**Background**
Owners of private pools want the floor, walls and waterline cleaned without a hose or a mains cable in the water. We sell online under our own brand and need a cordless robotic pool cleaner. Returns in this trade come from leaks, brushes choked with hair, worn parts that owners can't change, and parcels damaged on the way.

**Goals**
- Clean pools of up to 100 m² and 3 m deep, at 8 m/min or more.
- Rated power 65 W; 3 hours on a charge at half power.
- Draw at least 10 m³/h and stop particles of 0.1 mm.
- Hold 2.5 litres of debris, up to 1 kg wet. It is emptied from above without tools, and no dirt falls back into the pool.
- Be lifted out by one hand while full of water (180 N), and drain within 30 seconds.
- Let the owner change the wearing parts with a screwdriver and a flat blade.

**Constraints**
- 60,000 a year.
- At most 400 × 400 × 270 mm and 9 kg dry.
- IP68 at 3 m, in chlorinated or salt water, with storage in the sun.
- Battery of no more than 100 Wh, the limit for simplified lithium-ion shipment.
- Survive a 0.8 m drop in its carton.
- Its pump must not run where a child's fingers can reach it out of the water.
- Factory cost of 150 euros or less, for a shop price near 500.
- The maker has a tool room, moulding presses of all sizes, turning and milling, a press shop, die-cutting, welding and gluing stations, board assembly, and test tanks. Regular suppliers do die casting, sheet work, extrusion, thermoforming, foam, rubber, motors, batteries, seals and fasteners.

## Design

Coordinates: x from the centre plane, y from midway between the axles with the nose negative, z above the floor.

## What the brief asks of the machine

- **Energy.** Three hours at 32.5 W take 97.5 Wh, and the shipping limit is 100 Wh. The pack is therefore fixed within 3 %.
- **Depth.** 3 m of water is 0.3 bar. I test the dry room at 0.5 bar.
- **Lift.** 180 N is 18 kg: the 8 kg robot and about 10 litres of water. It hangs by its nose, so the drains belong in the tail.
- **Drop.** At an assumed 50 g, the 620 g pack pushes with 0.62 × 9.81 × 50 = 304 N.

## Choices that set the layout

| Question | Chosen | Alternative | Why it loses |
|---|---|---|---|
| Drive on floor and wall | Two tracks | Four wheels | The keels clear the floor by 9 mm. A step edge grounds them once the front wheels have passed; a track still drives there |
| Brush power | Gears from the front wheels | A brush motor | Another motor, driver and sealed shaft, against the cost aim |
| Dry parts | One sealed unit | A pod for each motor, battery and board | More joints and cable entries that can leak |
| Debris basket | Behind the sealed unit | Above it | The pump already stands there, and dirt would have to climb about 130 mm past the unit before it is caught |
| Battery | 12 cells, 6S2P, 21.6 V × 4.6 Ah = 99 Wh | 18 cells, 149 Wh | Over the shipping limit |

The sealed unit lies ahead of mid-length and the basket behind it. The pump stands on the unit and blows upward, which presses the robot onto floor or wall.

## Tracks that also turn the brush

Each 37 mm gearmotor gives 0.55 N m. Its 13-tooth pinion runs in 63 teeth inside the front wheel: 0.55 × 63/13 = 2.7 N m, or 2.4 after a tenth of loss. At 131 degrees a second and a radius of 71 mm, the track runs at 9.7 m/min.

A gear of 40 teeth round the wheel's hub turns the brush through an idler and 12 teeth, 3.3 times as fast. I allow 0.3 N m for each brush half, which is 1.0 N m at the wheel. The other 1.4 N m gives 1.4/0.071 = 20 N a track, 40 N in all. The robot should weigh about 4 N in water, an estimate still to be tested. The rest serves drag and the waterline, where each litre that rises out of the water adds 10 N.

At the peak of 4.4 N m, the pinion's tooth carries 4.4/0.063 = 70 N. An acetal bush in the side frame, 1 mm behind the pinion, takes that load instead of the gearbox alone. There is no brake; gearbox drag holds the tracks.

The brush is two 118 mm rollers, one for each track. A thin support between them leaves 11 mm unscrubbed. A single roller can't follow two tracks that turn at different speeds.

## Moving and filtering the water

The impeller has a 60 mm pitch, a 50 mm tip and a 20 mm hub. At 45 turns a second it would move 45 × 60 × 1,650 mm³ = 4.5 l/s, or 16 m³/h, without slip. The target needs 62 % of that. The shaft takes 0.13 N m × 283 rad/s = 37 W from a 45 W motor.

Water enters a 150 × 22 mm slot in the belly, lifts a soft flap and fills the basket. It leaves through two cassettes of mesh and pleats, and through 50 micron cloth in the ends and lid. The hood is the suction chamber, so its covers overlap at their seams. A lip on the tub's rear rim keeps the hem from being drawn inward, past the filters.

Six tail windows of 23 × 11 mm drain the tub. With 0.1 m of head they start at about 0.6 × 1,518 mm² × 1.4 m/s = 1.3 l/s, so 10 litres take some 16 s as the head falls. Soft flaps shut them under suction.

## Keeping one room dry

At 0.5 bar the cover lifts with 0.05 × 222 × 94 = 1,040 N, or 74 N on each of 14 screws. A 3 mm silicone cord in a 2.3 mm groove is squeezed by 23 %. Eight ribs on each long wall limit its bulge, which would turn the flange away from the gasket.

Only three shafts leave the room, each through two lip seals with grease between them. Motor screws have O-rings, under a steel ring that spreads their load. The pack stands on foam between ribs, under a screwed tray.

## Pieces and processes at 60,000 a year

| Pieces | Material | Process |
|---|---|---|
| Tub, brush cores and plugs, duct, filter frames | ABS | Injection moulding |
| Hood, lid, grille, trim, wheel covers, side panels | ASA, for sun | Injection moulding |
| Side frames, pinions, brush gears, hinges, bail, centre support | PBT-GF30, stiff and stable in water | Injection moulding |
| Wheels, idler gears, shaft bushes, latch | Acetal | Injection moulding |
| Wheel bushes; retaining discs | HDPE; PA6 | Injection moulding |
| Housing, cover, tray | PC-ABS V0, round lithium cells | Injection moulding |
| Impeller; basket and its lid; lamp lens | PA6-GF30; PP; PC | Injection moulding |
| Tracks; sleeves, flaps, skirts, plugs | TPU; TPE | Injection moulding |
| Gasket | Silicone | Pressed |
| Brush shafts; clamp rings | Stainless 316 | Turned and milled; stamped |
| Filter cloth, battery pad; floats | Fabric, foam; bead foam | Die-cut; steamed in a mould |
| Main board, lamp board | FR4 | Printed, then placed and soldered |

A thermoformed hood would have a cheaper tool, but each post, ledge and screw tab inside would be glued in. At this volume moulding them in one shot suits the cost aim. It asks for draft of about 0.55 to 0.7 degrees, slides for side openings, and leaning edges where mould halves meet.

Motors, seals, the battery pack, transducers, filter pleats, sealed sockets, button, valve, pins and screws are bought.

## Leads

Motor and battery leads stay in the dry room. Two ultrasonic transducers and the lamp board plug into sealed M12 sockets on its cover. Their leads hang in loops, so that the hood can be lifted off. No lead crosses a moving joint.

## Building it, and the owner's repairs

1. Fit the motors, seals, battery and main board; close the sealed unit and leak-test it.
2. Fit flaps, skirts and centre support to the tub, then lower in the sealed unit and basket.
3. Fit rollers and side frames, then gears, wheels with their tracks, and covers. The frames centre the unit by its two necks; only then is it screwed down.
4. Plug in the three leads, push two foam floats over the cover's towers, set the hood on, and drive four screws under the lid and two through the front.

The owner unbuttons a brush sleeve with its roller in place. For a track, a blade lifts two wheel covers, and two screws free both wheels; the track's teeth are lifted over the side panel's edge by hand. The grille also comes off with a blade, to clear hair from the impeller.

## Check against the brief

| Target | Verdict |
|---|---|
| 400 × 400 × 270 mm | Met: 360 wide, about 359 long over the brush, 235 high |
| 9 kg | Met: 8.0 kg |
| 8 m/min | Met at rated speed, 9.7; to be tested on a nearly empty battery |
| 100 m² | To be tested; 0.236 m × 9.7 m/min covers it in 44 minutes without overlap |
| Walls and waterline | To be tested. At 10 m³/h the jet presses with about 5 N, little more than the weight in water, so grip also depends on suction under the belly. That force has to be worked out; if it is too small, larger floats must cut the weight |
| 65 W | Missed by 1 W: the motors take 10 + 10 + 45 W, and the electronics about 3.3 V × 0.3 A = 1 W more. The controller must hold the pump to 44 W |
| 3 hours | To be tested; 2 Wh in hand when new if the 32.5 W include the electronics, and none once the cells age. The shipping limit bars a larger pack, so the buyer must say whether an aged one also owes 3 hours |
| 100 Wh | Met: 99 |
| 10 m³/h; 0.1 mm | To be tested; cloth and pleats are 50 micron or finer, but the basket's seams count too |
| 2.5 litres, 1 kg | Volume met: about 3.2 litres between the cassettes; load to be tested |
| Emptied from above, no dirt back | Tool-free lid and basket met; inlet flap to be tested |
| 180 N lift | To be tested. Two front screws carry it. Tabs of 2.2 mm would bear an estimated 30 MPa, where ASA yields at about 45, and a jerk could drop 18 kg on someone's feet. They are 4 mm thick, which in bending gives 30 × (2.2/4)² = 9 MPa, and 27 if a jerk triples the load. A pull test has to confirm this, and that nothing beside the tabs gives way first. Not fit for hanging storage until creep is tested |
| Drains in 30 s | To be tested |
| Owner's repairs | Met for brush sleeves and filters; to be tested for tracks, and for the wheels and bushes that come off with them, as the track's teeth must rise 2.5 mm to pass the side panel; missed for battery and shaft seals, which need a workshop and a new leak test. Question to the buyer: is a repair service for these two acceptable? A pod of its own would let the owner change the battery, but adds a joint and a cable entry that can leak |
| IP68, chemicals, sun; carton drop | To be tested; the carton's cushions, which must keep the shock to the assumed 50 g, aren't in the model yet |
| Fingers | Not met yet. Openings of 10 mm could admit a child's finger, and the impeller is 13 mm below the grille. Four rings in the grille therefore leave gaps of 4.4 mm, and 30 bars round the duct's mouth, which a hand can reach under the open lid, leave 5.1 mm at most; I take a small child's finger as 5.6 mm thick. The flow they cost has to be measured. The duct's bars hang free at their lower ends, where some 2 N sideways on each of two bars opens the 0.5 mm that such a finger lacks; a child can push that hard, so the bars must be thicker or held at those ends, and then pass a push test. With the grille off, safety rests on starting only when the sonar detects water; a stop when the robot is lifted out isn't in the model yet. The sonar can't command it, as the nose also leaves the water when the brush scrubs the waterline; a water sensor beside the outlet must cut the pump, and a test must prove it |
| 150 euros | Not costed, which has to be done piece by piece before release; served by three motors, one dry room, moulded gears and a one-piece shell |

One more point is open: a drain cover that stands more than 9 mm up between the tracks touches the keels and may ground the robot. The buyer must say how high such covers stand; for higher ones the belly has to be raised.

The model that follows has no separate pod for the battery, and I won't release it before the buyer has answered the repair question.

design.py (build123d, millimetres) builds the pieces and their assembly, and ends with product, the parts list, where each made piece names the folder of its shop programs. Part 1 of 4:

FILE: design.py
"""Cordless tracked pool cleaner: two tracks, a split brush, one pump and a top-loading basket."""

from functools import cache
from math import acos, asin, atan2, cos, degrees, hypot, pi, radians, sin, tan

from build123d import *

# The nose points to -y, +x is the robot's own left, and y = 0 lies midway between the axles.

# Moulding
WALL = 2.8  # shell and covers
STOUT = 3.5  # chassis, side frames and the sealed housing
THIN = 2.2  # posts, cups and filter frames
RIB = 1.8
DRAFT, LEAST_DRAFT = 0.7, 0.55
CORNER_R = 1.6  # where the walls of tub, frames, wheels and sealed housing meet their floors
SEAM = 0.6  # between neighbouring covers
SEAM_LAP, SEAT_GAP = 2, 0.05  # the hood is under suction: its covers lap by half their wall and sit on the deck
BOND = 0.1  # glue line
SLIP = 0.1  # round a moulding that is clipped, screwed or welded into another
PLAY = 0.3  # running fit between mouldings
GATE_LAND = 1.5  # an upright band at the foot of a sloping edge, where a gate is cut off flush
TIGHT = 0.08  # press fit between mouldings
BLANK_R = 4  # corners of die-cut pieces
FAR = 400
SIDES = (1, -1)

# Thread-forming screws: (diameter, length, pilot hole, clearance hole, boss)
SMALL = (2.9, 9.5, 2.3, 3.3, 6.4)
SMALL_LONG = (2.9, 13, *SMALL[2:])
MIDDLE = (3.5, 13, 2.8, 3.9, 7.5)
LARGE = (4.2, 13, 3.4, 4.6, 8.4)
PILOT, CLEAR, BOSS = 2, 3, 4  # places in these rows
POST_FLOOR = 2.5  # under a screw's head
WASHER, SEALING_WASHER = (4.3, 12, 1), (3.6, 7.5, 1)  # ISO 7093 M4, and a bonded seal M3
O_RING, O_RING_POCKET = (3, 1.5), (6.6, 1.15)  # bore and cord; diameter and depth, which squeeze it by 23 %
M3_CLEAR = 3.2

# Skin. A plan is (half width, reach to the front, reach to the rear, fullness in front, fullness behind).
STATIONS = 24
CABIN_FOOT, CABIN_FOOT_Z = (155, 169, 177, 3.7, 4.6), 150
CREASE, CREASE_Z, CREASE_DROP = (145.5, 164, 165.5, 3, 4.4), 203, 4.5
SHOULDER = (135.5, 156, 158, 3, 4.3)
STEP_FOOT, STEP_TOP = (100, 98, 122, 3.2, 4), (90, 86, 111, 3.1, 4)
CROWN_Z, CROWN_Y, CROWN_FRONT_DROP, CROWN_REAR_DROP, CROWN_SIDE_DROP = 221.5, 15, 14.5, 12.5, 8
PANEL_Z, PANEL_Y, PANEL_REAR_DROP, PANEL_SIDE_DROP = 224.5, -65, 12, 3
# The body shell's belt line is the edge of the rear scoop, rises into the fender's lip, and fades out on the fascia.
WAIST = [  # bearing from the rear; the belt line's x, y and z; flare of the flank above it; width of the band under it; x and y at the foot
    (0, (0, 172, 117), 0, 3, (0, 176.5)),
    (15, (42, 171.8, 117.3), 0, 3, (45, 176.5)),
    (27, (78, 170.8, 119), 0, 2.8, (85, 176.4)),
    (34, (100, 169, 122.5), 0, 2.4, (112, 176.2)),
    (40, (118, 165.5, 130), 0, 2, (135, 175.8)),
    (45, (131.5, 159.5, 140), 0.1, 2, (152, 174)),
    (49, (140, 150.5, 149), 0.4, 1.5, (163, 167)),
    (52.5, (143.8, 140.5, 157), 0.7, 0.8, (169, 155)),
    (56, (148.5, 130, 162.5), 0.9, 0.5, (171, 139)),
    (59.5, (154.8, 117.5, 166), 1, 0.4, (172, 122)),
    (63, (160, 103, 167.5), 1, 0.4, (172.5, 105)),
    (68, (162.2, 80, 168), 1, 0.4, (173, 80)),
    (78, (163.2, 38, 168.5), 1, 0.4, (173, 38)),
    (90, (163.5, 0, 169), 1, 0.4, (173, 0)),
    (102, (163, -38, 169), 0.9, 0.4, (173, -38)),
    (113, (161.5, -74, 169), 0.7, 0.4, (173, -75)),
    (121, (158, -102, 168), 0.4, 0.4, (172.5, -105)),
    (127, (152, -124, 164), 0.2, 0.6, (171, -130)),
    (132, (147, -139, 157.5), 0, 1.2, (169, -150)),
    (136, (142.5, -149, 149.5), 0, 2.6, (164, -164)),
    (140, (134, -156, 142), 0, 3.4, (153, -172)),
    (146, (114, -162, 138), 0, 2.4, (128, -175)),
    (155, (82, -168.5, 136), 0, 1.4, (88, -176.8)),
    (167, (38, -171.6, 136), 0, 1, (40, -177.7)),
    (180, (0, -172, 136), 0, 1, (0, -177.8)),
]
FLARE = ((0.25, 0.65), (0.35, 0.94))  # handles of a fully flared flank, as shares of its width and height
BAND_H, FOOT_Z, LIP_THINNING = 7, 72, 0.2
BEVEL, BEVEL_H, BEVEL_FADE = 1.4, 3, (95, 118)  # the bevel under the seam, and the bearings between which it runs out
FASCIA_BULGE, FASCIA_FROM = 0.8, (125, 140)  # how full the fascia is under the belt line, and the bearings between which it swells
DECK_Z, NOSE_DECK_Z = 184, 162  # the seam between shell and covers, at the rear and under the nose
DECK_SLOPE = [(-146, NOSE_DECK_Z), (-120, 171.5), (-85, 179), (-45, 183), (0, DECK_Z)]
HEM_Z = 80  # lower edge of the shell
HEM_PAD = [(166, HEM_Z), (176, HEM_Z), (176, 84), (169, 100), (166, 100)]  # y and z of the ramp at each rear corner, over the side frame
HEM_PAD_X, HEM_PAD_W = 133, 11  # its middle and width, before the wheel arch trims it
ARCH_X = 137  # the wheel arch's inner face, at the hem; set in so that, with the mould's lean, it clears the running track
ARCH = [(205, 114), (170, 136), (137, 155), (116, 162.8), (101, 164.3), (80, 164.8), (40, 165.2), (0, 165.6), (-40, 165.7), (-75, 165.6), (-101, 164.5), (-122, 160.6), (-136, 154.8), (-170, 131), (-205, 102)]  # y and z of its roof, the underside of the lip
SHUT_OFF = 3.5  # lean of edges at which two halves of a mould meet

# Body shell
BRUSH_ARCH = [(0, 98.6), (70, 96.5), (111, 92), (129, 83)]  # x and z of the fascia's lower edge
MOUTH_Y, MOUTH_Z, MOUTH_FOOT_X, MOUTH_ANGLE, MOUTH_R = -175, 118, 81, 42, 22  # the grip opening
MOUTH_RISE = 0.12  # it narrows inward by this much a millimetre
TRIM_T, TRIM_PROUD = 4.2, 0.6
TRIM_BACK_Y, TRIM_KNEE_X, TRIM_SWEEP, TRIM_LEAN, TRIM_TIP_Y = -163, 76, 26.5, 1, -144  # its back runs straight behind the bar, is swept along the arms, and is square at their tips
TRIM_OVERHANG, TRIM_BARB_X, TRIM_BARB_W, TRIM_BITE = 3, 104, 12, 0.6  # each arm reaches past the shell's ledge, and a barb catches behind it
HATCH_W, HATCH_FRONT, HATCH_REAR, HATCH_R = 243, -119, 159, 30  # opening in the deck
CURB_Z, CURB_TAIL, CURB_PLAY = 156, [(143, 156), (162, HEM_Z + 0.5)], 0.15  # the curb reaches into the tub, and down the rear wall, so that the pump draws through the inlet
BAR_LEDGE, BAR_LIP = (184, 20, 3.2), (140, 9)  # length, depth and thickness of the ledge behind the grip; length and height of the lip that the fingers bear on
CAP_X, CAP_Z, CAP_D, CAP_Y = 110, 105, 10, -172  # capped screws of the fascia
CAP_PLUG_D = CAP_D + 0.3
TAB_Y, TAB_T = -159.2, 4  # back and thickness of the tab that each of them clamps; these two carry the robot when it is lifted by its grip, even with a jerk
POST_Z = 196  # posts that carry the covers
NOSE_POSTS = [(s * 85, -130) for s in SIDES]
TOP_POSTS = [(s * 131, y) for s in SIDES for y in (-55, 0)]

# Covers
NOSE_SEAM = (-117, -84)  # y on the centre plane and at the sides
LID_SEAM = [(12, 246), (29.5, 207), (31, 180)]
LID_RIB_YS, LID_RIB_Z, LID_KEEPER_X = (70, 114), 206, 80
LID_GATE_Y, NOSE_GATE_X, GATE_RELIEF = 43, 24, (10, 0.6)  # two shallow notches in the deck take the scars of these gates
OUTLET_Y, OUTLET_D, OUTLET_Z = -26, 52, 231
COLLAR_FOOT, COLLAR_TOP, COLLAR_Z, COLLAR_T = (68, 74, 26), (60, 65, 23), 220.5, 4
COLLAR_GAP = 0.5  # round the collar's foot, for a blade
GRILLE_RINGS, GRILLE_SPOKES, GRILLE_BAR = (6, 18, 30, 42), 8, 1.6  # gaps of 4.4 keep out a small child's finger
GRILLE_HOOK, GRILLE_BITE = (12, 1.4, 9), 0.6  # width, thickness and length of the two hooks that hold the grille
GRILLE_HOOK_Y = COLLAR_FOOT[1] / 2 - THIN + GRILLE_HOOK[1]  # their outer faces
TOWER_X, TOWER_Y, TOWER_Z = 93, -47, 205.5  # charging socket on the left, button on the right
WELLS = {1: ((44, 54), (33, 37), 29), -1: ((31, 44), (24, 27), 22)}  # mouth, floor and hole
WELL_Z = 208.8
SENSOR_X, SENSOR_Z, SENSOR_PANEL = -34, 180, (104, 31)
SENSOR_FACE = [(-90, -161.3), (-34, -166.4), (22, -166.8)]
SENSOR_LEAN, SENSOR_BACK_Y = 5, -152
SENSOR_EAR, SENSOR_EAR_Z = (12, 8, 1.6), SENSOR_Z + SENSOR_PANEL[1] / 2  # two ears of the panel are screwed under the nose's roof
SENSOR_SCREWS = [(SENSOR_X + s * 22, SENSOR_BACK_Y + SENSOR_EAR[1] / 2) for s in SIDES]
SONAR_XS, SONAR_Y, SONAR_D, SONAR_L = (-61, -38), -165.2, 21, 16
LAMP_Y, LAMP_PITCH, LAMPS, LAMP_D = -135, 14, 5, 3.2
LENS_Z, LENS_SIZE, LENS_WALL, LENS_PEG = 205.5, (76, 17, 9), 1.6, 4.8
LENS_PEG_D, LENS_EAR_T, LENS_EAR_HOLE = 2.8, 2, 3.6
LENS_SCREWS, LENS_EAR_Z = [(s * 44, LAMP_Y) for s in SIDES], LENS_Z - LENS_SIZE[2] + LENS_EAR_T
LAMP_BOARD, LAMP_BOARD_R, LAMP_GAP, LAMP_LEAD_Y = (72, 13, 1.6), 1, 2, 3.8
ACCENT_FRAME = [(-70, 200.5), (14, 200.5), (20, 186), (-58, 186)]
ACCENT_PROUD = 0.9
ACCENT_BACK_T, WELD_RIDGE = 1.5, (0.5, 0.3)  # width and height of the ridge by which its backing is welded ultrasonically to the cover
ACCENT_BARS = [[(-64, 197.8), (11.5, 197.8), (13, 194.2), (-61, 194.2)], [(-59.5, 192.2), (-8, 192.2), (-6.5, 188.6), (-56.5, 188.6)]]

# Lid hinges and latch
HINGE_X, HINGE_Y, HINGE_Z, LID_OPEN = 62, -6, 208, 95
HINGE_PIN, CHEEK_Z = (4, 20), 5.5
ARM_R, ARM_T, ARM_W = 37, 5, 14  # gooseneck that clears the top cover's edge
ARM_FOOT_Z, ARM_SCREW_YS = 205, (45, 59)
BRACKET_SCREW_Y, BRACKET_SCREW_X, STOP_YS = -22.5, 6.5, (11, 17.5)
ARM_SCREWS = [(s * HINGE_X, y) for s in SIDES for y in ARM_SCREW_YS]
BRACKET_SCREWS = [(s * HINGE_X + t * BRACKET_SCREW_X, BRACKET_SCREW_Y) for s in SIDES for t in SIDES]
LATCH_W, LATCH_WINDOW_Z, LATCH_SILL_Z = 64, 198, 178.5
LATCH_Z, LATCH_T, LATCH_BITE, LATCH_SWING = 201, 1.3, 2, 8.5
LATCH_SCREWS = [(s * 7, 152.5) for s in SIDES]  # close over the barb, so that water that bears on the lid does not swing it off the deck
LATCH_HEEL, LATCH_BOSS_FLOOR = 3.5, 2  # its foot ahead of these screws, and the lid over their holes

# Running gear
AXLE_Y, AXLE_Z = 100, 77
TRACK_X, TRACK_W, TRACK_R, BAND_T = 141, 35, 71, 2.8
TRACK_Y = AXLE_Y - 1.5  # the track, of polyether TPU 85 Shore A, is moulded 0.7 % short, and lies on its wheels with about 14 N
WHEEL_TEETH, RUN_TEETH, TOOTH_H = 68, 30, 3.4  # teeth on a wheel and on a straight run; a cleat stands over every second
GUIDE_W = 4  # a ring round each wheel runs between the track's two rows of teeth
WHEEL_Z, WEB_Z, WEB_T, WHEEL_W = 1, 17, 3, 32  # from the track's inner edge outward
RIM_R, HUB_END = 65, 28
STUB_D, BUSH_D, STUB_KEY = 24, 30, (3, 26.4)
DISC_D, DISC_T = 40, 2.5
COVER_R, COVER_FLAT_R, COVER_X = 69.5, 58.5, 180
COVER_NOTCH, COVER_NOTCH_ANGLE = (5, 0.6), 45
WINDOW_R, COVER_BITE, COVER_HOOK = (35, 57.7), 0.6, (20, 1.5)  # four hooks hold a cover in windows of its wheel's web
PANEL_X, PANEL_HALF, PANEL_R = 178.5, (75, 70.3), TRACK_R + 0.6  # wheels and track come off past the side panel
PANEL_BEVEL, PANEL_BORDER, PANEL_SLOPE, PANEL_SINK = 1.5, (4, 10), 4, 3  # its raised border is narrow along the track and wide along the wheels, and slopes to a sunken field
PANEL_BACK = PANEL_X - TRACK_X - PANEL_SINK - THIN
BACKLASH, ROOT_ROUND = 0.3, 0.3  # mm, and modules
RING_MODULE, RING_TEETH, PINION_TEETH = 2, 63, 13
BRUSH_MODULE, HUB_TEETH, IDLER_TEETH, BRUSH_TEETH = 1.5, 40, 13, 12
GEAR_SHIFT = 0.35  # of idler and brush gear, whose roots then bear the motor's peak torque with 30 MPa
GEAR_X, GEAR_W = 142, 11
SHAFT_D, SHAFT_FLAT = 8, 7
MOTOR_ANGLE = 10  # of the pinion above the front axle's level
MOTOR_Y = -AXLE_Y + RING_MODULE * (RING_TEETH - PINION_TEETH) / 2 * cos(radians(MOTOR_ANGLE))
MOTOR_Z = AXLE_Z + RING_MODULE * (RING_TEETH - PINION_TEETH) / 2 * sin(radians(MOTOR_ANGLE))

# Brush
BRUSH_Y, BRUSH_Z = -137, 45
BRUSH_R, FIN_T = 45.3, (1.5, 0.8)
BRUSH_X, BRUSH_L, FINS = 5.5, 118, 24
FIN_SLITS, FIN_SLIT_W, SLIT_W = (10.5, 38.5, 66.5, 94.5), 1.8, 1.2
CORE_D, CORE_WALL, SLEEVE_T = 50, 2.4, 2.8
SLEEVE_STUDS = [(s * 4.5, BRUSH_L / 2 + k * 12) for s in SIDES for k in (-3, -1, 1, 3)]  # beside its seam and along it: they button the sleeve to the core
PLUG_D, PLUG_T, PLUG_WEB_Z, PLUG_L, PLUG_FLOOR = 59, 2, 5.5, 19.5, 1.3
PLUG_VENT_D, PLUG_VENT_R = 5, 14
BRUSH_SHAFT_D, BRUSH_SHAFT_FLAT = 10, 9
BUSH_OD, BUSH_L, BUSH_FLANGE, BUSH_KEY = 12, 12.5, (16, 1.5), (1, 2.2)
PLUG_FACE_X = BRUSH_X + BRUSH_L + PLUG_T
MOTOR_BUSH_X, BRUSH_BUSH_X = GEAR_X - BUSH_FLANGE[1] - 1, GEAR_X - BUSH_FLANGE[1] - PLAY  # where their flanges bear on the frame
ROLLER_FLOAT = 1.5  # collar and gear locate a roller on its frame bush; its inner end floats on the centre pin
SHAFT_START, SHAFT_SEAT, SHAFT_COLLAR, SHAFT_END = PLUG_FACE_X - PLUG_L, PLUG_FACE_X - PLUG_WEB_Z, BRUSH_BUSH_X - BUSH_L - PLAY, GEAR_X + GEAR_W - 0.2
SHAFT_TAP, SHAFT_DRILL, SHAFT_TAP_DEPTH, SHAFT_DRILL_DEPTH, SHAFT_CHAMFER = 4, 3.3, 9, 12, 0.5  # M4 for the gear's screw
CENTRE_PIN, SUPPORT_T, SUPPORT_R = (8, 35), 4, 14
SUPPORT_FOOT, SUPPORT_SCREW_X, SUPPORT_SCREW_Z, TENON, TENON_Z = (23, 9), 7, 19, (8, 3.3), 38  # a tenon locates the support, and two screws from the front hold its foot
BRUSH_SPAN = hypot(BRUSH_Y + AXLE_Y, BRUSH_Z - AXLE_Z)
IDLER_SPAN, IDLER_REACH = 40.25, 19.65  # centre distances of the shifted gears
IDLER_ANGLE = degrees(atan2(BRUSH_Z - AXLE_Z, BRUSH_Y + AXLE_Y) - acos((BRUSH_SPAN**2 + IDLER_SPAN**2 - IDLER_REACH**2) / (2 * BRUSH_SPAN * IDLER_SPAN)))
IDLER_Y, IDLER_Z = -AXLE_Y + IDLER_SPAN * cos(radians(IDLER_ANGLE)), AXLE_Z + IDLER_SPAN * sin(radians(IDLER_ANGLE))
IDLER_PIN_D = 9

# Chassis
TUB_X, BELLY_Z, TUB_Z, TUB_FRONT, TUB_REAR, TUB_R = 127, 12, 162, -125, 174, 58
TUB_EDGE = [(168.5, HEM_Z), (163.5, 117), (149.5, TUB_Z)]  # rear edge of the side walls
HEM_TAB = (27, 21, 4, 2)  # under the middle of the hem: upper and lower width, height, and how far it stands out
HEM_LIP, HEM_LIP_LEAD = (120, 6), (1, 3)  # length and height of the lip on the rear rim; depth and height of its lead-in
BRUSH_WELL_R = 48
FLOOR_Z = BELLY_Z + STOUT
FINGER_RECESS = [(57, 80), (56, 127), (42, 146)]
FINGER_DEPTH, SHELF_Z = 10, 113
CHEEK = [(TUB_FRONT + 0.5, 92), (-168, 93), (-162, 120), (-153.5, 140), (-141.5, 155), (TUB_FRONT + 0.5, 157)]  # shuts the wheel arch behind the fascia
LUGS, LUG_H, LUG_T = [(s * 130.5, y) for s in SIDES for y in (50, 115)], 13, 3  # the hood is screwed down here, under the lid
FRAME_X, FRAME_R, FRAME_UPPER_R, FRAME_REAR_SHIFT = 140, 71, 65, 3.5
FRAME_SCREWS, FRAME_SCREW_X = [(-72, 115), (-68, 40), (70, 113), (70, 41), (146, 77)], 136
FRAME_SLOT = 1.6  # the first of these locates the frame; the others lie in slots that point at it
PEDESTAL, PEDESTAL_X, HOOK_Z, HOOK_W, HOOK_T, HOOK_BITE = (32, 116), 160, 48, 16, 1.6, 0.7  # carries the side panel
INLET_Y, INLET = 76, (150, 22)
DRAIN_X, DRAIN_Z, DRAIN, DRAIN_Y = 60, 45.5, (93, 27), 159
DRAIN_PLUG_Z, DRAIN_PITCH, FLAP_RIBS = 55, 30, 6
VENT_Z, VENT, VENT_RIB = 63.5, (10, 14), (4, 7)
SKIRT_YS, SKIRT_L, SKIRT_LEAVES, SKIRT_PITCH = (44, 104), 220, 6, 45
REAR_SKIRT_Z = 1.5
FRONT_SKIRT_Z = 6.5  # dirt passes under it
KEEL_XS, KEEL_H = (17, 41), 3
STUD_D = 3.4  # pull-through plugs of flaps and skirts

# Sealed unit
BOX_Y, BOX, BOX_R, BOX_Z, JOINT_Z, ROOF_Z = -33, (214, 86), 4, 18.5, 125, 140
FLANGE, FLANGE_T, GROOVE, GASKET_D = 15.5, 3.2, (1.8, 5.8, 2.3), 3
BOX_SCREWS = [(x, BOX_Y + s * 54.5) for s in SIDES for x in (-69, -23, 23, 69)] + [(s * 114, BOX_Y + t * 50) for s in SIDES for t in SIDES] + [(s * 118.5, -22) for s in SIDES]
BOX_FEET = [(s * 92, BOX_Y + t * 29) for s in SIDES for t in SIDES]
BOX_RIBS, BOX_RIB_PITCH, BOX_RIB_Z = 8, 23, 25  # ribs on each long wall keep the gasket squeezed under pressure
BOX_RIB_T, BOX_RIB_H, BOX_RIB_R = 3, (12, 2), 1  # thickness, height at the flange and at the foot, and radius at the root
MOTOR_X, MOTOR_PAD_X = 106.3, 110.4
NECK_D, NECK_END = 22, 131.2  # each neck holds two seals, and is the pilot that lines the gearbox up with its frame's bush
NECK_PLAY, NECK_RIB_W = 0.6, 1  # four thin ribs in the frame's socket centre it, and crush where the sizes scatter
CLAMP_RING = (23.2, 46, 1.5)  # bore, diameter and thickness: it spreads a motor's four screws over the plastic, at 3 MPa
MOTOR_D, GEARBOX_L, MOTOR_L, MOTOR_PCD, PILOT_D = 37, 34, 76, 31, 12  # 37 mm gearmotor: six M3 holes on a 31 mm circle
MOTOR_SCREW_ANGLES, PUMP_SCREW_ANGLES, MOTOR_TAP_DEPTH, MOTOR_BEARING = (30, 150, 210, 330), (45, 135, 225, 315), 8, 18
SEAL_OD, DRIVE_SEAL_W, PUMP_SEAL_W = 16, 5, 7  # rotary shaft seals 8 x 16 x 5 and 6 x 16 x 7
PUMP_D, PUMP_L, PUMP_Z, PUMP_PCD, PUMP_SHAFT_D, PUMP_FLAT = 57, 55, 178, 36, 6, 5.5
IMPELLER_Z, IMPELLER_H, IMPELLER_HUB, TIP_GAP = 198, 16, 20, 1
PUMP_SHAFT_END = IMPELLER_Z + IMPELLER_H - 3
BLADES, BLADE_SPAN, BLADE_PITCH, BLADE_T = 4, 72, 60, 2.4
DUCT_Z, DUCT_FOOT_Z, DUCT_TOP = 194, 156, OUTLET_Z - COLLAR_T - SLIP
BLEED = (4, 2)  # two notches in the duct's top let the air out of the hood as it sinks
FENCE, FENCE_R, FENCE_BARS = (3, RIB), 33, 30  # bars round the duct's mouth, whose gaps of 5 are to keep out a small child's finger; their free ends still need a push test
DUCT_FEET = [(s * 38, OUTLET_Y + t * 26) for s in SIDES for t in SIDES]
TOWER_D, PORT_D, PORT_FLAT, PORT_FLANGE = 25, 16, 15, 20  # M16 panel thread, with a flat that keeps it from turning in its hole
PORT_NUT, PORT_CAP, PORT_L, STRAP_T, STRAP_ANGLE = (28, 8.5), (23, 14.5), 18, 1.2, -35  # diameter and height of nut and cap
BUTTON_NUT, BUTTON_D, BUTTON_TRAVEL = (21, 4), 11, 1.5
SOCKETS = [(-62, -62), (-62, -32), (62, -62)]  # of sender, receiver and lamps
VALVE_AT, VALVE_H = (62, -32), 12  # lets out the gas of a failing cell
M12_D, M12_FACE, M12_DEPTH, M12_TAIL, M12_PLUG_L = 12, 10, 8.5, 13, 40  # M12 x 1 connector, IEC 61076-2-101, on an M16 x 1.5 panel thread
LEAD_D, CORE_LEAD_D = 3.5, 2  # sheathed leads, and the single cores of the battery
CELL_D, CELL_ROW = 18.8, 6  # 18650 cells in their sleeve, two rows
PACK_Y, PACK_L, PAD_T, PAD_SHEET = -30, 68, 2, 3
PACK_Z = BOX_Z + STOUT + PAD_T
TRAY_Z, TRAY_T, TRAY_FOOT_Z = PACK_Z + 2 * CELL_D, 2.5, 34
TRAY_FEET = [(s * 74, -14) for s in SIDES]
BOARD_Y, BOARD_Z, BOARD = -37, 107, (180, 62, 1.6)
BOARD_R, BOARD_SCREWS = 3, [(s * x, y) for s in SIDES for x, y in ((56, -12), (21, -50))]
PLUGS = {  # x and y of the main board's sockets; the first three face the rear, the others stand upright
    "battery": (0, -6), "left motor": (34, -6), "right motor": (-34, -6), "pump": (67, -22), "pump sensors": (74, -11), "charger": (83, -44),
    "button": (-83, -44), "sender": (-70, -60), "receiver": (-68, -30), "lamps": (64, -61),
}
DESICCANT, DESICCANT_AT = (22, 36, 10), (90, -36)
FLOAT, FLOAT_SHIFT, FLOAT_RING, FLOAT_GRIP = (46, 118, 58), 4, 43, 0.8  # two floats leave it about 400 g heavy in water, and lift the centre of buoyancy 5 over that of mass

# Filters. Two cassettes of 180 micron mesh and fine pleats line the basket's long walls; its ends and lid drain and vent through 50 micron cloth.
BASKET_Y, BASKET, BASKET_R, BASKET_Z, BASKET_TOP = 94, (232, 118), 26, 29, 190
SIDE_WINDOWS, END_WINDOW_W, WINDOW_ZS, WINDOW_H, WINDOW_BAR = (3, 50), 52, (67, 136), 62, 7
MESH_T, MESH_LAP, MESH_H = 0.5, 3, WINDOW_ZS[1] - WINDOW_ZS[0] + WINDOW_H
LID_WINDOWS = (4, 44, 30, 24)  # count, width, length and y
CHIMNEY_Y, CHIMNEY, CHIMNEY_Z, INLET_PLUG_Y = INLET_Y - 3, (158, 36), 58, INLET_Y - 16.5
THROAT_Z = CHIMNEY_Z - THIN - SEAT_GAP  # the throat of the tub ends just under the opening of the chimney
BASKET_LID_T, BASKET_RIM = 2.2, 4
CATCH_X, CATCH_Z, CATCH_W, CATCH_LEDGE = 44, 174, 12, 1.3  # four clips outside the long walls hold the basket's lid
CLIP_W, CLIP_T, CLIP_BITE, CLIP_TAIL = 20, 1.6, 0.75, 8
BAIL_Z, BAIL_PIN, BAIL_EYE, BAIL_LEG, BAIL_T, BAIL_REACH = 182.5, (4, 10), 9, 4.5, 4, (43, 56)  # raised, it leaves 33 for the fingers
BAIL_X = BASKET[0] / 2 + PLAY
BAIL_REST = degrees(asin((BASKET_TOP + BASKET_LID_T - BAIL_Z) / hypot(BAIL_REACH[0], BAIL_T / 2)) + atan2(BAIL_T / 2, BAIL_REACH[0]))  # it lies on the lid at this angle
FINE, FINE_T, FINE_OPEN, FINE_GRIP, PLEATS = (176, 154), 9, (162, 138), (40, 8), 34
FINE_Z, FINE_PLAY, FINE_SOCKET_H = BASKET_Z + THIN + 0.1 + FINE[1] / 2, 0.2, 25


# Shapes that many pieces use


def lean(depth, draft=DRAFT):
    """How far a drafted face moves over that depth."""
    return abs(depth) * tan(radians(draft))


def facing_front(y):
    """A plane across the robot at y, with x to its left and z up; it faces the nose."""
    return Plane.XZ.offset(-y)


def turned(*profile):
    with BuildPart() as part:
        with BuildSketch(Plane.XZ):
            Polygon(*profile, align=None)
        revolve(axis=Axis.Z)
    return part.part


def peg(d, root, tip, draft=DRAFT):
    """A round boss or core pin along z: d across at its root, drafted toward its tip."""
    return turned((0, root), (d / 2, root), (d / 2 - lean(tip - root, draft), tip), (0, tip))


def pad(w, l, root, tip, r=0.0, draft=DRAFT):
    """A block along z with corner radius r: w x l at its root, drafted toward its tip."""
    grow = lean(tip - root, -draft) if draft < 0 else 0
    with BuildSketch() as sketch:
        RectangleRounded(w + 2 * grow, l + 2 * grow, r + grow) if r else Rectangle(w + 2 * grow, l + 2 * grow)
    wide, narrow = (tip, root) if grow else (root, tip)
    body = Solid.extrude_taper(sketch.face(), (0, 0, abs(tip - root)), abs(draft)) if draft else Solid.extrude(sketch.face(), (0, 0, abs(tip - root)))
    return Plane((0, 0, wide), x_dir=(1, 0, 0), z_dir=(0, 0, narrow - wide)) * body


def rounded(body, z, r=CORNER_R):
    """A body with its edges at that height rounded."""
    return body.fillet(r, body.edges().filter_by_position(Axis.Z, z - 0.01, z + 0.01))


def block(x0, x1, y0, y1, z0, z1):
    return Solid.make_box(abs(x1 - x0), abs(y1 - y0), abs(z1 - z0), Plane((min(x0, x1), min(y0, y1), min(z0, z1))))


def flatted(d, flat, root, tip, draft=LEAST_DRAFT):
    """The core pin of a hole with a flat toward +x: d across at its tip, and wider toward its root."""
    with BuildSketch() as sketch:
        Circle(d / 2)
        with Locations((flat - d / 2, 0)):
            Rectangle(d, 2 * d, align=(Align.MIN, Align.CENTER), mode=Mode.SUBTRACT)
    wide = offset(sketch.sketch, lean(tip - root, draft), kind=Kind.INTERSECTION, mode=Mode.PRIVATE)
    return Solid.make_loft([Pos(0, 0, tip) * sketch.wire(), Pos(0, 0, root) * wide.wire()], ruled=True)


def screw_hole(screw, face, end):
    """The pilot hole of a thread-forming screw along z, with its lead-in; it has its size half way along the thread."""
    r, way = screw[PILOT] / 2 + 0.04, 1 if end > face else -1
    return turned((0, face), (r + 0.4, face), (r, face + 0.6 * way), (r - lean(end - face, LEAST_DRAFT), end), (0, end))


def waisted(d, reach):
    """A hole along z, d across at z = 0, that widens toward both mould halves."""
    return peg(d, 0, reach, -LEAST_DRAFT) + peg(d, 0, -reach, -LEAST_DRAFT)


def post(d, root, tip, screw, wall=THIN, inside_only=False):
    """A hollow post along z, open at its root, whose tip a screw passes through."""
    way = 1 if tip > root else -1
    room = peg(d - 2 * wall, root - way, tip - way * POST_FLOOR)
    return room if inside_only else (peg(d, root, tip), room + peg(screw[CLEAR], root, tip + way, 0))


def stud(grip):
    """A pull-through plug of a soft piece, standing on z = 0, that grips a wall."""
    r = STUD_D / 2
    return turned((0, 0), (r, 0), (r, grip), (r + 0.6, grip), (r + 0.6, grip + 0.5), (r - 0.6, grip + 2.5), (0, grip + 2.5))


def gear_outline(module, teeth, thicker=-BACKLASH / 2, tip=1.0, root=1.25, root_round=ROOT_ROUND, inset=0.0):
    """Involute teeth of 20 degrees with round roots, the first along +x; inset shrinks them all round, for draft."""
    r = module * teeth / 2
    base, floor, high = r * cos(radians(20)), r - root * module - inset, r + tip * module - inset
    low = floor + root_round * module
    involute = lambda at: tan(a := acos(min(base / at, 1))) - a
    half = lambda at: (pi * module / 2 + thicker - 2 * inset) / (2 * r) + involute(r) - involute(at)
    radii = [low + (high - low) * k / 4 for k in range(5)]
    edges = []
    for k in range(teeth):
        spot = lambda at, way, k=k: Vector(at * cos(a := 2 * pi * k / teeth + way * half(at)), at * sin(a))
        edges += [
            Edge.make_spline([spot(at, -1) for at in radii]),
            Edge.make_three_point_arc(spot(high, -1), spot(high, 0), spot(high, 1)),
            Edge.make_spline([spot(at, 1) for at in radii[::-1]]),
            Edge.make_three_point_arc(spot(low, 1), spot(floor, 0, k + 0.5), spot(low, -1, k + 1)),
        ]
    return Wire(edges)


def toothed(module, teeth, root_z, tip_z, draft=0.6, **form):
    """A gear along z, drafted toward tip_z."""
    return Solid.make_loft([Pos(0, 0, z) * gear_outline(module, teeth, inset=inset, **form) for z, inset in ((root_z, 0), (tip_z, lean(tip_z - root_z, draft)))], ruled=True)


# The skin


def both_sides(points, marks=None):
    """The two halves of a closed, symmetric curve; the points run along one side, from the centre plane to the centre plane."""
    points, marks = [Vector(p) for p in points], marks or list(range(len(points)))
    ways = [Vector((points[b] - points[a]).X / (marks[b] - marks[a]), 0, 0) for a, b in ((0, 1), (-2, -1))]
    across = lambda spots, s: [Vector(s * p.X, p.Y, p.Z) for p in spots]
    return [Edge.make_spline(across(points, s), across(ways, s), parameters=marks, scale=False) for s in SIDES]


def skin(bands, marks=None):
    """A solid whose bands, one above the other, are each lofted through their rings."""
    lofts = [Shell.make_loft([Wire([edge]) for edge in edges]) for rings in bands for edges in zip(*(both_sides(ring, marks) for ring in rings))]
    ends = [Face(Wire(both_sides(ring, marks))) for ring in (bands[0][0], bands[-1][-1])]
    return Solid(Shell([*ends, *(loft.face() for loft in lofts)])).fix()


def on_plan(plan, bearing, inset=0.0):
    """The point of a plan at that bearing from the rear. A plan is a full oval, with other reaches and fullness in front and behind."""
    half, front, rear, n_front, n_rear = plan
    across, along = sin(radians(bearing)), cos(radians(bearing))
    reach, n = (rear, n_rear) if along > 0 else (front, n_front)
    r = (abs(across) ** n + abs(along) ** n) ** (-1 / n)
    normal = Vector(abs(across) ** (n - 1) / half, along * abs(along) ** (n - 2) / reach).normalized()
    return half * r * across - inset * normal.X, reach * r * along - inset * normal.Y


def outline(plan, inset=0.0):
    """Points along the left side of a plan."""
    return [on_plan(plan, 180 * k / STATIONS, inset) for k in range(STATIONS + 1)]


def eased(rows, at):
    """The sizes between rows of (place, sizes), on curves that never overshoot them."""
    k = min(max(sum(place <= at for place, _ in rows) - 1, 0), len(rows) - 2)
    rates = [[(v - u) / (b[0] - a[0]) for u, v in zip(a[1], b[1])] for a, b in zip(rows, rows[1:])]
    slopes = [rates[0], *([2 * p * q / (p + q) if p * q > 0 else 0 for p, q in zip(a, b)] for a, b in zip(rates, rates[1:])), rates[-1]]
    h = rows[k + 1][0] - rows[k][0]
    t = (at - rows[k][0]) / h
    return [(1 + 2 * t) * (1 - t) ** 2 * a + t * (1 - t) ** 2 * h * p + t * t * (3 - 2 * t) * b + t * t * (t - 1) * h * q for a, b, p, q in zip(rows[k][1], rows[k + 1][1], slopes[k], slopes[k + 1])]


def crease_z(y):
    return CREASE_Z - CREASE_DROP * (y / CREASE[1]) ** 2


def crown_z(x, y):
    along = CROWN_FRONT_DROP * ((CROWN_Y - y) / (CROWN_Y + SHOULDER[1])) ** 2 if y < CROWN_Y else CROWN_REAR_DROP * ((y - CROWN_Y) / (SHOULDER[2] - CROWN_Y)) ** 3
    return CROWN_Z - along - CROWN_SIDE_DROP * abs(x / SHOULDER[0]) ** 3.5


def panel_z(x, y):
    return PANEL_Z - PANEL_REAR_DROP * ((y - PANEL_Y) / (STEP_TOP[2] - PANEL_Y)) ** 2 - PANEL_SIDE_DROP * (x / STEP_TOP[0]) ** 2


@cache
def cabin(inset=0.0):
    """The outer body of nose, top cover and lid, or what lies that far inside it: side band, facet, crown, step and middle panel."""
    foot = [(x, y, CABIN_FOOT_Z - inset) for x, y in outline(CABIN_FOOT, 0.92 * inset)]
    crease = [(x, y, crease_z(y) - 0.5 * inset) for x, y in outline(CREASE, 0.9 * inset)]
    shoulder, step_foot, step_top = outline(SHOULDER), outline(STEP_FOOT), outline(STEP_TOP)
    crown = [[(x := a + (c - a) * f, y := b + (d - b) * f, crown_z(x, y) - inset) for (a, b), (c, d) in zip(shoulder, step_foot)] for f in (0, 0.33, 0.67, 1)]
    crown[0] = [(x, y, z) for (x, y), (_, _, z) in zip(outline(SHOULDER, 0.35 * inset), crown[0])]
    eye = [(x, y + OUTLET_Y) for x, y in outline((12, 12, 12, 2, 2))]
    panel = [[(x := a + (c - a) * f, y := b + (d - b) * f, (panel_z(x, y) if f < 1 else panel_z(0, OUTLET_Y)) - inset) for (a, b), (c, d) in zip(step_top, eye)] for f in (0, 0.25, 0.5, 0.75, 1)]
    return skin([[foot, crease], [crease, crown[0]], crown, [crown[-1], panel[0]], panel])


def seam_point(bearing):
    """Where the side band of the covers meets the deck."""
    foot, (x, y) = Vector(*on_plan(CABIN_FOOT, bearing), CABIN_FOOT_Z), on_plan(CREASE, bearing)
    rise, point = Vector(x, y, crease_z(y)) - foot, foot
    for _ in range(3):
        deck = eased([(y, [z]) for y, z in DECK_SLOPE], min(max(point.Y, DECK_SLOPE[0][0]), DECK_SLOPE[-1][0]))[0]
        point = foot + rise * ((deck - CABIN_FOOT_Z) / rise.Z)
    return point


def ramp(value, start, end):
    """0 before start and 1 after end."""
    return min(max((value - start) / (end - start), 0), 1)


def along_ring(ring, k):
    """The way that a ring of the left side runs at its k-th point."""
    if k in (0, len(ring) - 1):
        return Vector(-1 if k else 1, 0, 0)
    return ((ring[k + 1] - ring[k]).normalized() + (ring[k] - ring[k - 1]).normalized()).normalized()


def waist_rib(k):
    """The points of a rib of the shell, band by band from the foot: skirt, belt band, flank, the bevel that runs on through the seam, and a wall above it."""
    bearing, belt, flare, band_w, foot = WAIST[k]
    outward = lambda ring: Vector(0, 0, 1).cross(along_ring(ring, k)).normalized()
    belt, foot, seam = Vector(belt), Vector(*foot, FOOT_Z), seam_point(bearing)
    between = lambda a, b, across, down: a + Vector((b - a).X * across, (b - a).Y * across, (b - a).Z * down)
    under = belt + outward([Vector(row[1]) for row in WAIST]) * band_w - Vector(0, 0, BAND_H)
    bulge = FASCIA_BULGE * ramp(bearing, *FASCIA_FROM)
    skirt = [between(under, foot, t + bulge * t * (1 - t), t) for t in (1, 0.5, 0)]
    top = seam + outward([seam_point(row[0]) for row in WAIST]) * BEVEL * (1 - ramp(bearing, *BEVEL_FADE))
    handles = [between(top, belt, *(third + (full - third) * flare for full in handle)) for third, handle in zip((1 / 3, 2 / 3), FLARE)]
    curve = Edge.make_bezier(top, *handles, belt)
    flank = [curve @ (1 - t * (1 - BEVEL_H / curve.length)) for t in (0, 0.2, 0.4, 0.6, 0.8, 1)]
    past = seam + (seam - flank[-1]) * 1.5
    return [skirt, [under, belt], flank, [flank[-1], past], [past, Vector(0.95 * past.X, 0.95 * past.Y, CREASE_Z)]]


@cache
def waist(inset=0.0):
    """The outer body of the shell before its edges are trimmed, or what lies that far inside it."""
    bands = [list(zip(*band)) for band in zip(*(waist_rib(k) for k in range(len(WAIST))))]
    inward = lambda rings, j, k: along_ring(rings[j], k).cross(rings[min(j + 1, len(rings) - 1)][k] - rings[max(j - 1, 0)][k]).normalized()
    normals = [[[inward(rings, j, k) for k in range(len(WAIST))] for j in range(len(rings))] for rings in bands]
    mitres = [normals[0][0], *([(a + b) / (1 + a.dot(b)) for a, b in zip(below[-1], above[0])] for below, above in zip(normals, normals[1:])), normals[-1][-1]]
    mitres[1:3] = [[n * (1 - LIP_THINNING * row[2]) for n, row in zip(ring, WAIST)] for ring in mitres[1:3]]  # the wall thins toward the lip's edge
    for rings, ways, low, high in zip(bands, normals, mitres, mitres[1:]):  # each band runs smoothly into the mitres at its creases
        for j, ring in enumerate(rings):
            f = j / (len(rings) - 1)
            rings[j] = [p + (ways[j][k] + (low[k] - ways[0][k]) * (1 - f) ** 2 + (high[k] - ways[-1][k]) * f**2) * inset for k, p in enumerate(ring)]
    for end, z in ((0, FOOT_Z - inset), (-1, CREASE_Z - inset)):
        bands[end][end] = [Vector(p.X, p.Y, z) for p in bands[end][end]]
    return skin(bands, [row[0] for row in WAIST])


@cache
def under_deck(drop=0.0):
    """All that lies below the seam between shell and covers."""
    with BuildPart() as part:
        with BuildSketch(Plane.YZ):
            with BuildLine():
                slope = Spline(*[(y, z - drop) for y, z in DECK_SLOPE], tangents=((1, 0.42), (1, 0)))
                Polyline(slope @ 1, (FAR, DECK_Z - drop), (FAR, 0), (-FAR, 0), (-FAR, NOSE_DECK_Z - drop), slope @ 0)
            make_face()
        extrude(amount=FAR, both=True)
    return part.part


def under_brow(drop):
    """All that lies below the deck's front, with draft toward the grip opening."""
    return Pos(0, DECK_SLOPE[0][0], NOSE_DECK_Z - drop) * Rot(-1, 0, 0) * block(-FAR, FAR, -FAR, FAR, -FAR, 0)


@cache
def arch():
    """The room of the left track."""
    with BuildPart() as part:
        with BuildSketch(Plane.YZ):
            with BuildLine():
                roof = Spline(*ARCH)
                Polyline(roof @ 1, (ARCH[-1][0], 0), (ARCH[0][0], 0), roof @ 0)
            make_face()
        extrude(amount=FAR / 2)
        with Locations(Pos(ARCH_X, 0, HEM_Z) * Rot(0, SHUT_OFF, 0)):
            Box(FAR, 2 * FAR, FAR, align=(Align.MAX, Align.CENTER, Align.CENTER), mode=Mode.SUBTRACT)
    return part.part


@cache
def mouth(inset=0.0):
    """The grip opening, a funnel that narrows inward, or what lies that far inside it."""
    with BuildPart() as part:
        for y in (MOUTH_Y - 15, TUB_FRONT):
            inward = inset + MOUTH_RISE * (y - MOUTH_Y)
            x, z = MOUTH_FOOT_X - inward * tan(radians(MOUTH_ANGLE / 2)), MOUTH_Z + inward
            with BuildSketch(facing_front(y)) as section:
                Polygon((-x, z), (x, z), (x + 60 / tan(radians(MOUTH_ANGLE)), z + 60), (-x - 60 / tan(radians(MOUTH_ANGLE)), z + 60), align=None)
                fillet(section.vertices().sort_by(Axis.Y)[:2], MOUTH_R - inward)
        loft(ruled=True)
    return part.part


def nose_zone(gap):
    """All that lies before the nose's seam, which leans a little to the rear."""
    slant = tan(radians(SHUT_OFF))
    with BuildPart() as part:
        with BuildSketch():
            with BuildLine():
                middle, side = (y + gap - CREASE_Z * slant for y in NOSE_SEAM)
                seam = ThreePointArc((-CABIN_FOOT[0], side), (0, middle), (CABIN_FOOT[0], side))
                Polyline(seam @ 1, (FAR, side), (FAR, -FAR), (-FAR, -FAR), (-FAR, side), seam @ 0)
            make_face()
        extrude(amount=FAR, dir=(0, slant, 1))
    return part.part


def lid_zone(gap):
    with BuildPart() as part:
        with BuildSketch(Plane.YZ):
            Polygon(*[(y + gap, z) for y, z in LID_SEAM], (FAR, LID_SEAM[-1][1]), (FAR, LID_SEAM[0][1]), align=None)
        extrude(amount=FAR, both=True)
    return part.part


# Shell and covers


def deck_posts(inside_only=False):
    return [(x, y, post(14, NOSE_DECK_Z - WALL, POST_Z, SMALL, inside_only=inside_only)) for x, y in NOSE_POSTS + TOP_POSTS]


def hatch(outward, root, tip, draft):
    """The opening in the deck: square in front, round behind for the basket."""
    with BuildPart() as part:
        for z, grow in ((root, outward), (tip, outward - lean(tip - root, draft))):
            with BuildSketch(Plane.XY.offset(z)) as section:
                with Locations((0, (HATCH_FRONT + HATCH_REAR) / 2)):
                    Rectangle(HATCH_W + 2 * grow, HATCH_REAR - HATCH_FRONT + 2 * grow)
                fillet(section.vertices().sort_by(Axis.Y)[2:], HATCH_R + grow)
                fillet(section.vertices().filter_by(lambda v: v.Y < 0), 4 + grow)
        loft(ruled=True)
    return part.part


def fascia_hole(side):
    return Plane((side * CAP_X, 0, CAP_Z), z_dir=(0, 1, 0)) * (peg(CAP_D, -FAR, TAB_Y - TAB_T, 0) + peg(LARGE[CLEAR], -FAR, TAB_Y + 1, 0))


def notch(y, floor, mouth_z):
    """A notch in the rear wall from y on, as wide as the latch at the deck, that opens toward mouth_z."""
    with BuildPart() as part:
        with BuildSketch(facing_front(y)) as section:
            w, flare = LATCH_W / 2 - lean(DECK_Z - floor, SHUT_OFF), lean(mouth_z - floor, SHUT_OFF)
            Polygon((-w, floor), (w, floor), (w + flare, mouth_z), (-w - flare, mouth_z), align=None)
            fillet(section.vertices().filter_by(lambda v: abs(v.X) < w + 0.01), 5)
        extrude(amount=40, dir=(0, 1, 0))
    return part.part


def finger_room():
    return notch(HATCH_REAR + 6, LATCH_SILL_Z, LATCH_WINDOW_Z)


def brush_arch():
    with BuildPart() as part:
        with BuildSketch(facing_front(BRUSH_Y)):
            with BuildLine():
                edge = Spline(*[(-x, z) for x, z in BRUSH_ARCH[:0:-1]], *BRUSH_ARCH)
                Polyline(edge @ 1, (BRUSH_ARCH[-1][0] + 1, 0), (-BRUSH_ARCH[-1][0] - 1, 0), edge @ 0)
            make_face()
        extrude(amount=60)
    return part.part

def curb():
    """Stands just inside the tub's rim; its side walls run on to the rear wall, and down it."""
    outer = TUB_X - STOUT + lean(DECK_Z - FLOOR_Z, LEAST_DRAFT) - CURB_PLAY
    front = HATCH_FRONT + HATCH_W / 2 - outer
    with BuildPart() as part:
        add(Pos(0, front + FAR / 2) * pad(2 * outer, FAR, DECK_Z, HEM_Z, CORNER_R + PLAY, LEAST_DRAFT))
        add(Pos(0, HATCH_FRONT - 0.2 + FAR / 2) * pad(HATCH_W + 0.4, FAR, DECK_Z, HEM_Z, draft=-LEAST_DRAFT), mode=Mode.SUBTRACT)
        lead_in = Pos(0, front + FAR / 2) * pad(2 * outer, FAR, CURB_Z + 2.5, CURB_Z - 1, draft=20)
        add(block(-FAR, FAR, -FAR, CURB_TAIL[0][0] - 1, CURB_Z - 1, CURB_Z + 2.4) - lead_in, mode=Mode.SUBTRACT)
        with BuildSketch(Plane.YZ):
            Polygon((-FAR, FAR), (-FAR, CURB_Z), *CURB_TAIL, (FAR, CURB_TAIL[1][1]), (FAR, FAR), align=None)
        extrude(amount=FAR, both=True, mode=Mode.INTERSECT)
    return part.part


def fascia_tab(side):
    """A channel behind a capped screw: two webs tie its tab to the fascia."""
    at = Pos(side * CAP_X, TAB_Y - TAB_T / 2)
    webs = [at * Pos(s * 6.2, -10) * pad(1.3, 20, CAP_Z - 6.5, 150, draft=-LEAST_DRAFT) for s in SIDES]
    return at * pad(14, TAB_T - 0.2, CAP_Z - 7, 150, draft=-LEAST_DRAFT) + webs


def screw_cups():
    return [(x, y, post(14, DECK_Z - 1, TUB_Z, MIDDLE)) for x, y in LUGS]


def before_trim_back(ahead=0.0):
    """All that lies before the back of the grip trim, or of a face that far ahead of it."""
    slant, y = tan(radians(TRIM_LEAN)), TRIM_BACK_Y - ahead
    half = [(TRIM_KNEE_X, y), (FAR / 2, y + (FAR / 2 - TRIM_KNEE_X) * tan(radians(TRIM_SWEEP))), (FAR / 2, -FAR)]
    with BuildPart() as part:
        with BuildSketch(Plane.XY.offset(MOUTH_Z)):
            Polygon(*half, *[(-x, y) for x, y in half[::-1]], align=None)
        extrude(amount=DECK_Z - MOUTH_Z, dir=(0, slant, 1), both=True)
    return part.part


def grip_ledge():
    """Lines the grip opening and carries the trim; behind the bar it is deeper, and has a lip for the fingers."""
    length, depth, thickness = BAR_LEDGE
    behind_bar = Pos(0, MOUTH_Y) * pad(length, 2 * depth, HEM_Z, DECK_Z, draft=-DRAFT)
    lip = Pos(0, MOUTH_Y + depth - THIN / 2 - 0.2) * pad(BAR_LIP[0], THIN, MOUTH_Z + 1, MOUTH_Z - BAR_LIP[1])
    brow = block(-FAR, FAR, -FAR, DECK_SLOPE[0][0] + 1, NOSE_DECK_Z - WALL - 1, FAR)
    return (mouth(-SLIP - thickness) & (before_trim_back(TRIM_OVERHANG) + [behind_bar, brow])) + lip


def hem_ramps(wall):
    """The ramp at each rear corner of the hem, or the room that lies that far inside it."""
    with BuildPart() as part:
        with BuildSketch(*[Plane.YZ.offset(s * HEM_PAD_X) for s in SIDES]):
            Polygon(*[(y - wall, z) for y, z in HEM_PAD], align=None)
        extrude(amount=HEM_PAD_W / 2 - wall, both=True)
    return part.part


def make_body_shell():
    within_skin = waist(1.2) & under_deck(1.2)
    with BuildPart() as shell:
        add([waist() & under_deck(), hem_ramps(0)])
        add(waist(WALL) & under_deck(WALL), mode=Mode.SUBTRACT)
        add([hem_ramps(WALL), arch(), arch().mirror(Plane.YZ), brush_arch(), block(-FAR, FAR, -FAR, FAR, 0, HEM_Z)], mode=Mode.SUBTRACT)
        # Inside: the grip's ledge, a tab behind each capped screw, the curb, and the lining of the finger room
        lining = Pos(0, HATCH_REAR + 6 - THIN + 10) * pad(LATCH_W + 2 * THIN, 20, LATCH_SILL_Z - THIN, DECK_Z, draft=-DRAFT)
        add([shape & within_skin for shape in (grip_ledge() + [fascia_tab(s) for s in SIDES], curb(), lining)])
        add([mouth(-SLIP) & under_brow(WALL + 0.6), *[fascia_hole(s) for s in SIDES]], mode=Mode.SUBTRACT)
        # The deck: posts for the covers and cups for the screws into the tub
        add([(Pos(x, y) * outside) - under_deck(1) for x, y, (outside, _) in deck_posts()] + [Pos(x, y) * outside for x, y, (outside, _) in screw_cups()])
        add([Pos(x, y) * room for x, y, (_, room) in deck_posts() + screw_cups()], mode=Mode.SUBTRACT)
        size, depth = GATE_RELIEF
        reliefs = [Pos(at) * pad(size, size, -depth, 1, draft=-SHUT_OFF) for at in ((CREASE[0] + 4, LID_GATE_Y, DECK_Z), (NOSE_GATE_X, -CABIN_FOOT[1], NOSE_DECK_Z))]
        add([hatch(0, DECK_Z + 1, CURB_Z - 1, -DRAFT), finger_room(), *reliefs], mode=Mode.SUBTRACT)
    return shell.part


def trim_barb_seat():
    """A plane on the underside of the trim's left arm, with x along its back edge, y forward and z outward."""
    slope, y = radians(MOUTH_ANGLE), TRIM_BACK_Y + (TRIM_BARB_X - TRIM_KNEE_X) * tan(radians(TRIM_SWEEP))
    z = MOUTH_Z + (TRIM_BARB_X - MOUTH_FOOT_X) * tan(slope) + MOUTH_RISE * (y - MOUTH_Y) / cos(slope)
    outward, back = Vector(sin(slope), MOUTH_RISE, -cos(slope)), Vector(-tan(radians(TRIM_SWEEP)), 1, -tan(radians(TRIM_LEAN)))
    return Plane((TRIM_BARB_X, y, z), x_dir=outward.cross(back), z_dir=outward)


def make_grip_trim():
    with BuildPart() as barb:
        with BuildSketch(Plane.YZ):
            Polygon((0, -1), (0, 0.1), (TRIM_OVERHANG - 1.4, SLIP + TRIM_BITE), (2 * TRIM_OVERHANG, SLIP + TRIM_BITE), (2 * TRIM_OVERHANG, -1), align=None)
        extrude(amount=2 * TRIM_BARB_W, both=True)
    left_barb = (trim_barb_seat() * barb.part - before_trim_back(TRIM_OVERHANG - SLIP)) & Pos(TRIM_BARB_X, 0) * pad(TRIM_BARB_W, FAR, MOUTH_Z, DECK_Z, draft=0)
    with BuildPart() as trim:
        add(mouth())
        add(mouth(TRIM_T), mode=Mode.SUBTRACT)
        add(before_trim_back() & under_brow(WALL + 0.8), mode=Mode.INTERSECT)
        add(block(-FAR, FAR, TRIM_TIP_Y, 0, 0, FAR), mode=Mode.SUBTRACT)
        add(waist(-TRIM_PROUD), mode=Mode.INTERSECT)
        add([left_barb, left_barb.mirror(Plane.YZ)])
    return trim.part


def make_screw_cap():
    """A soft plug, 3 % over the size of its hole."""
    r = CAP_PLUG_D / 2
    with BuildPart() as cap:
        with BuildSketch(Plane.XZ):
            Polygon((0, 0), (r - 0.6, 0), (r, -0.6), (r, -4), (r - 0.4, -4.5), (r - 1.3, -4.5), (r - 1.4, -1.5), (0, -1.5), align=None)
        revolve(axis=Axis.Z)
    return cap.part


def roof_z(x, y):
    return max(point.Z for point, _ in cabin().find_intersection_points(Axis((x, y, 0), (0, 0, 1))))


def hanging_bosses(spots, face, floor=WALL + 0.8):
    """Screw bosses under a cover, cored up to its wall."""
    return [Pos(x, y) * (peg(SMALL[BOSS], face, OUTLET_Z, -DRAFT) - screw_hole(SMALL, face, roof_z(x, y) - floor)) for x, y in spots]


def sensor_oval(less, y0, y1, draft=0.0):
    with BuildPart() as part:
        for y, inset in ((y0, less), (y1, less + lean(y1 - y0, draft))):
            with BuildSketch(facing_front(y)):
                with Locations((SENSOR_X, SENSOR_Z)):
                    SlotOverall(SENSOR_PANEL[0] - 2 * inset, SENSOR_PANEL[1] - 2 * inset)
        loft(ruled=True)
    return part.part


def under_lap():
    """What lies inside the outer half of the covers' wall."""
    return cabin(WALL / 2 - SEAT_GAP)


def nose_room():
    rebate = under_lap() - nose_zone(-SEAM_LAP - 1)  # with room for the scar of the top cover's gate
    return cabin(WALL) + rebate - (hanging_bosses(NOSE_POSTS, POST_Z) + hanging_bosses(SENSOR_SCREWS, SENSOR_EAR_Z) + hanging_bosses(LENS_SCREWS, LENS_EAR_Z))


def make_nose():
    with BuildPart() as nose:
        add(cabin())
        add(nose_room(), mode=Mode.SUBTRACT)
        add(nose_zone(-SEAM / 2) - under_deck(-SEAT_GAP), mode=Mode.INTERSECT)
        add(sensor_oval(-SLIP, SENSOR_BACK_Y, MOUTH_Y, -DRAFT), mode=Mode.SUBTRACT)
        with Locations((0, LAMP_Y, CROWN_Z)):
            with GridLocations(LAMP_PITCH, 0, LAMPS, 1):
                Hole(LAMP_D / 2, 20)
    return nose.part


def before_sensor_face(behind):
    """All that lies in front of the sensor panel's face, or of a face that far behind it."""
    slant = tan(radians(SENSOR_LEAN))
    with BuildPart() as part:
        with BuildSketch(Plane.XY.offset(SENSOR_Z - 20)):
            with BuildLine():
                face = ThreePointArc(*[(x, y + behind - 20 * slant) for x, y in SENSOR_FACE])
                Polyline(face @ 1, (SENSOR_FACE[-1][0], -FAR), (SENSOR_FACE[0][0], -FAR), face @ 0)
            make_face()
        extrude(amount=40, dir=(0, slant, 1))
    return part.part


def make_sensor_panel():
    sonars = [Plane((x, 0, SENSOR_Z), z_dir=(0, 1, 0)) for x in SONAR_XS]
    with BuildPart() as panel:
        add(sensor_oval(0, SENSOR_BACK_Y, MOUTH_Y, -DRAFT))
        add(sensor_oval(RIB, SENSOR_BACK_Y, MOUTH_Y, DRAFT) - before_sensor_face(THIN), mode=Mode.SUBTRACT)
        add([at * peg(SONAR_D + 3.4, SONAR_Y + 6, MOUTH_Y, -DRAFT) for at in sonars])  # seats
        add(before_sensor_face(0), mode=Mode.SUBTRACT)
        add([at * peg(SONAR_D + 2 * BOND, SONAR_Y - 5, SENSOR_BACK_Y, -DRAFT) for at in sonars], mode=Mode.SUBTRACT)
        (w, l, t), top = SENSOR_EAR, SENSOR_EAR_Z
        with BuildSketch(*[Plane.YZ.offset(x) for x, _ in SENSOR_SCREWS]):
            taper = lean(l / 2, LEAST_DRAFT)
            Polygon((SENSOR_BACK_Y, top), (SENSOR_BACK_Y, top - t - taper), (SENSOR_BACK_Y + l, top - t + taper), (SENSOR_BACK_Y + l, top), align=None)
        extrude(amount=w / 2, both=True)
        with Locations(*[(x, y, top) for x, y in SENSOR_SCREWS]):
            Hole(SMALL[CLEAR] / 2, RIB)
    return panel.part


def make_lamp_lens():
    """A clear tray, in which the lamp board is potted, with a light pipe over each lamp and an ear at each end."""
    w, l, h = LENS_SIZE
    with BuildPart() as lens:
        add(pad(w, l, -h, 0, 2.5))
        with BuildSketch(Plane.XY.offset(-h)):
            SlotCenterToCenter(2 * LENS_SCREWS[0][0], SMALL[BOSS] + 2)
            with Locations(*[(x, 0) for x, _ in LENS_SCREWS]):
                Circle(LENS_EAR_HOLE / 2, mode=Mode.SUBTRACT)
        extrude(amount=LENS_EAR_T)
        add(pad(w - 2 * LENS_WALL, l - 2 * LENS_WALL, -h, -LENS_WALL, 1), mode=Mode.SUBTRACT)
        with GridLocations(LAMP_PITCH * (LAMPS - 2), 0, 2, 1):  # stops for the board
            add(pad(1.2, l - 1, -LENS_WALL, -LENS_WALL - LAMP_GAP))
        with GridLocations(LAMP_PITCH, 0, LAMPS, 1):
            r = LENS_PEG_D / 2
            add(turned((0, 0), (r, 0), (r - lean(LENS_PEG, LEAST_DRAFT), LENS_PEG - 0.3), (r - 0.3, LENS_PEG), (0, LENS_PEG)))
    return lens.part


def well(side, wall):
    """The hollow round the charging socket or the button, or what lies that far outside it."""
    with BuildPart() as part:
        for z, (w, l) in ((WELL_Z - wall, WELLS[side][1]), (PANEL_Z, WELLS[side][0])):
            with BuildSketch(Plane.XY.offset(z)):
                with Locations((side * TOWER_X, TOWER_Y)):
                    grow = wall * (1.1 if z == PANEL_Z else 0.7)
                    SlotOverall(l + 2 * grow, w + 2 * grow, rotation=90)
        loft(ruled=True)
    return part.part


def collar_seat(wall):
    w, l, r = COLLAR_FOOT
    return Pos(0, OUTLET_Y) * pad(w + 2 * (COLLAR_GAP + wall), l + 2 * (COLLAR_GAP + wall), COLLAR_Z - wall, OUTLET_Z, r + COLLAR_GAP + wall, -3)


def accent_prism(points, side, grow=0.0, draft=0.0):
    with BuildPart() as part:
        with BuildSketch(Plane.YZ.offset(side * (SHOULDER[0] + 2))) as section:
            Polygon(*points, align=None)
            fillet(section.vertices(), 0.8)
            if grow:
                offset(amount=grow)
        extrude(amount=20, dir=(side, 0, 0), taper=draft)
    return part.part


def at_grille_hooks():
    """For each hook of the grille, a place on its outer face at the collar's foot, with y outward."""
    return [Rot(0, 0, a) * Pos(0, GRILLE_HOOK_Y) for a in (0, 180)]
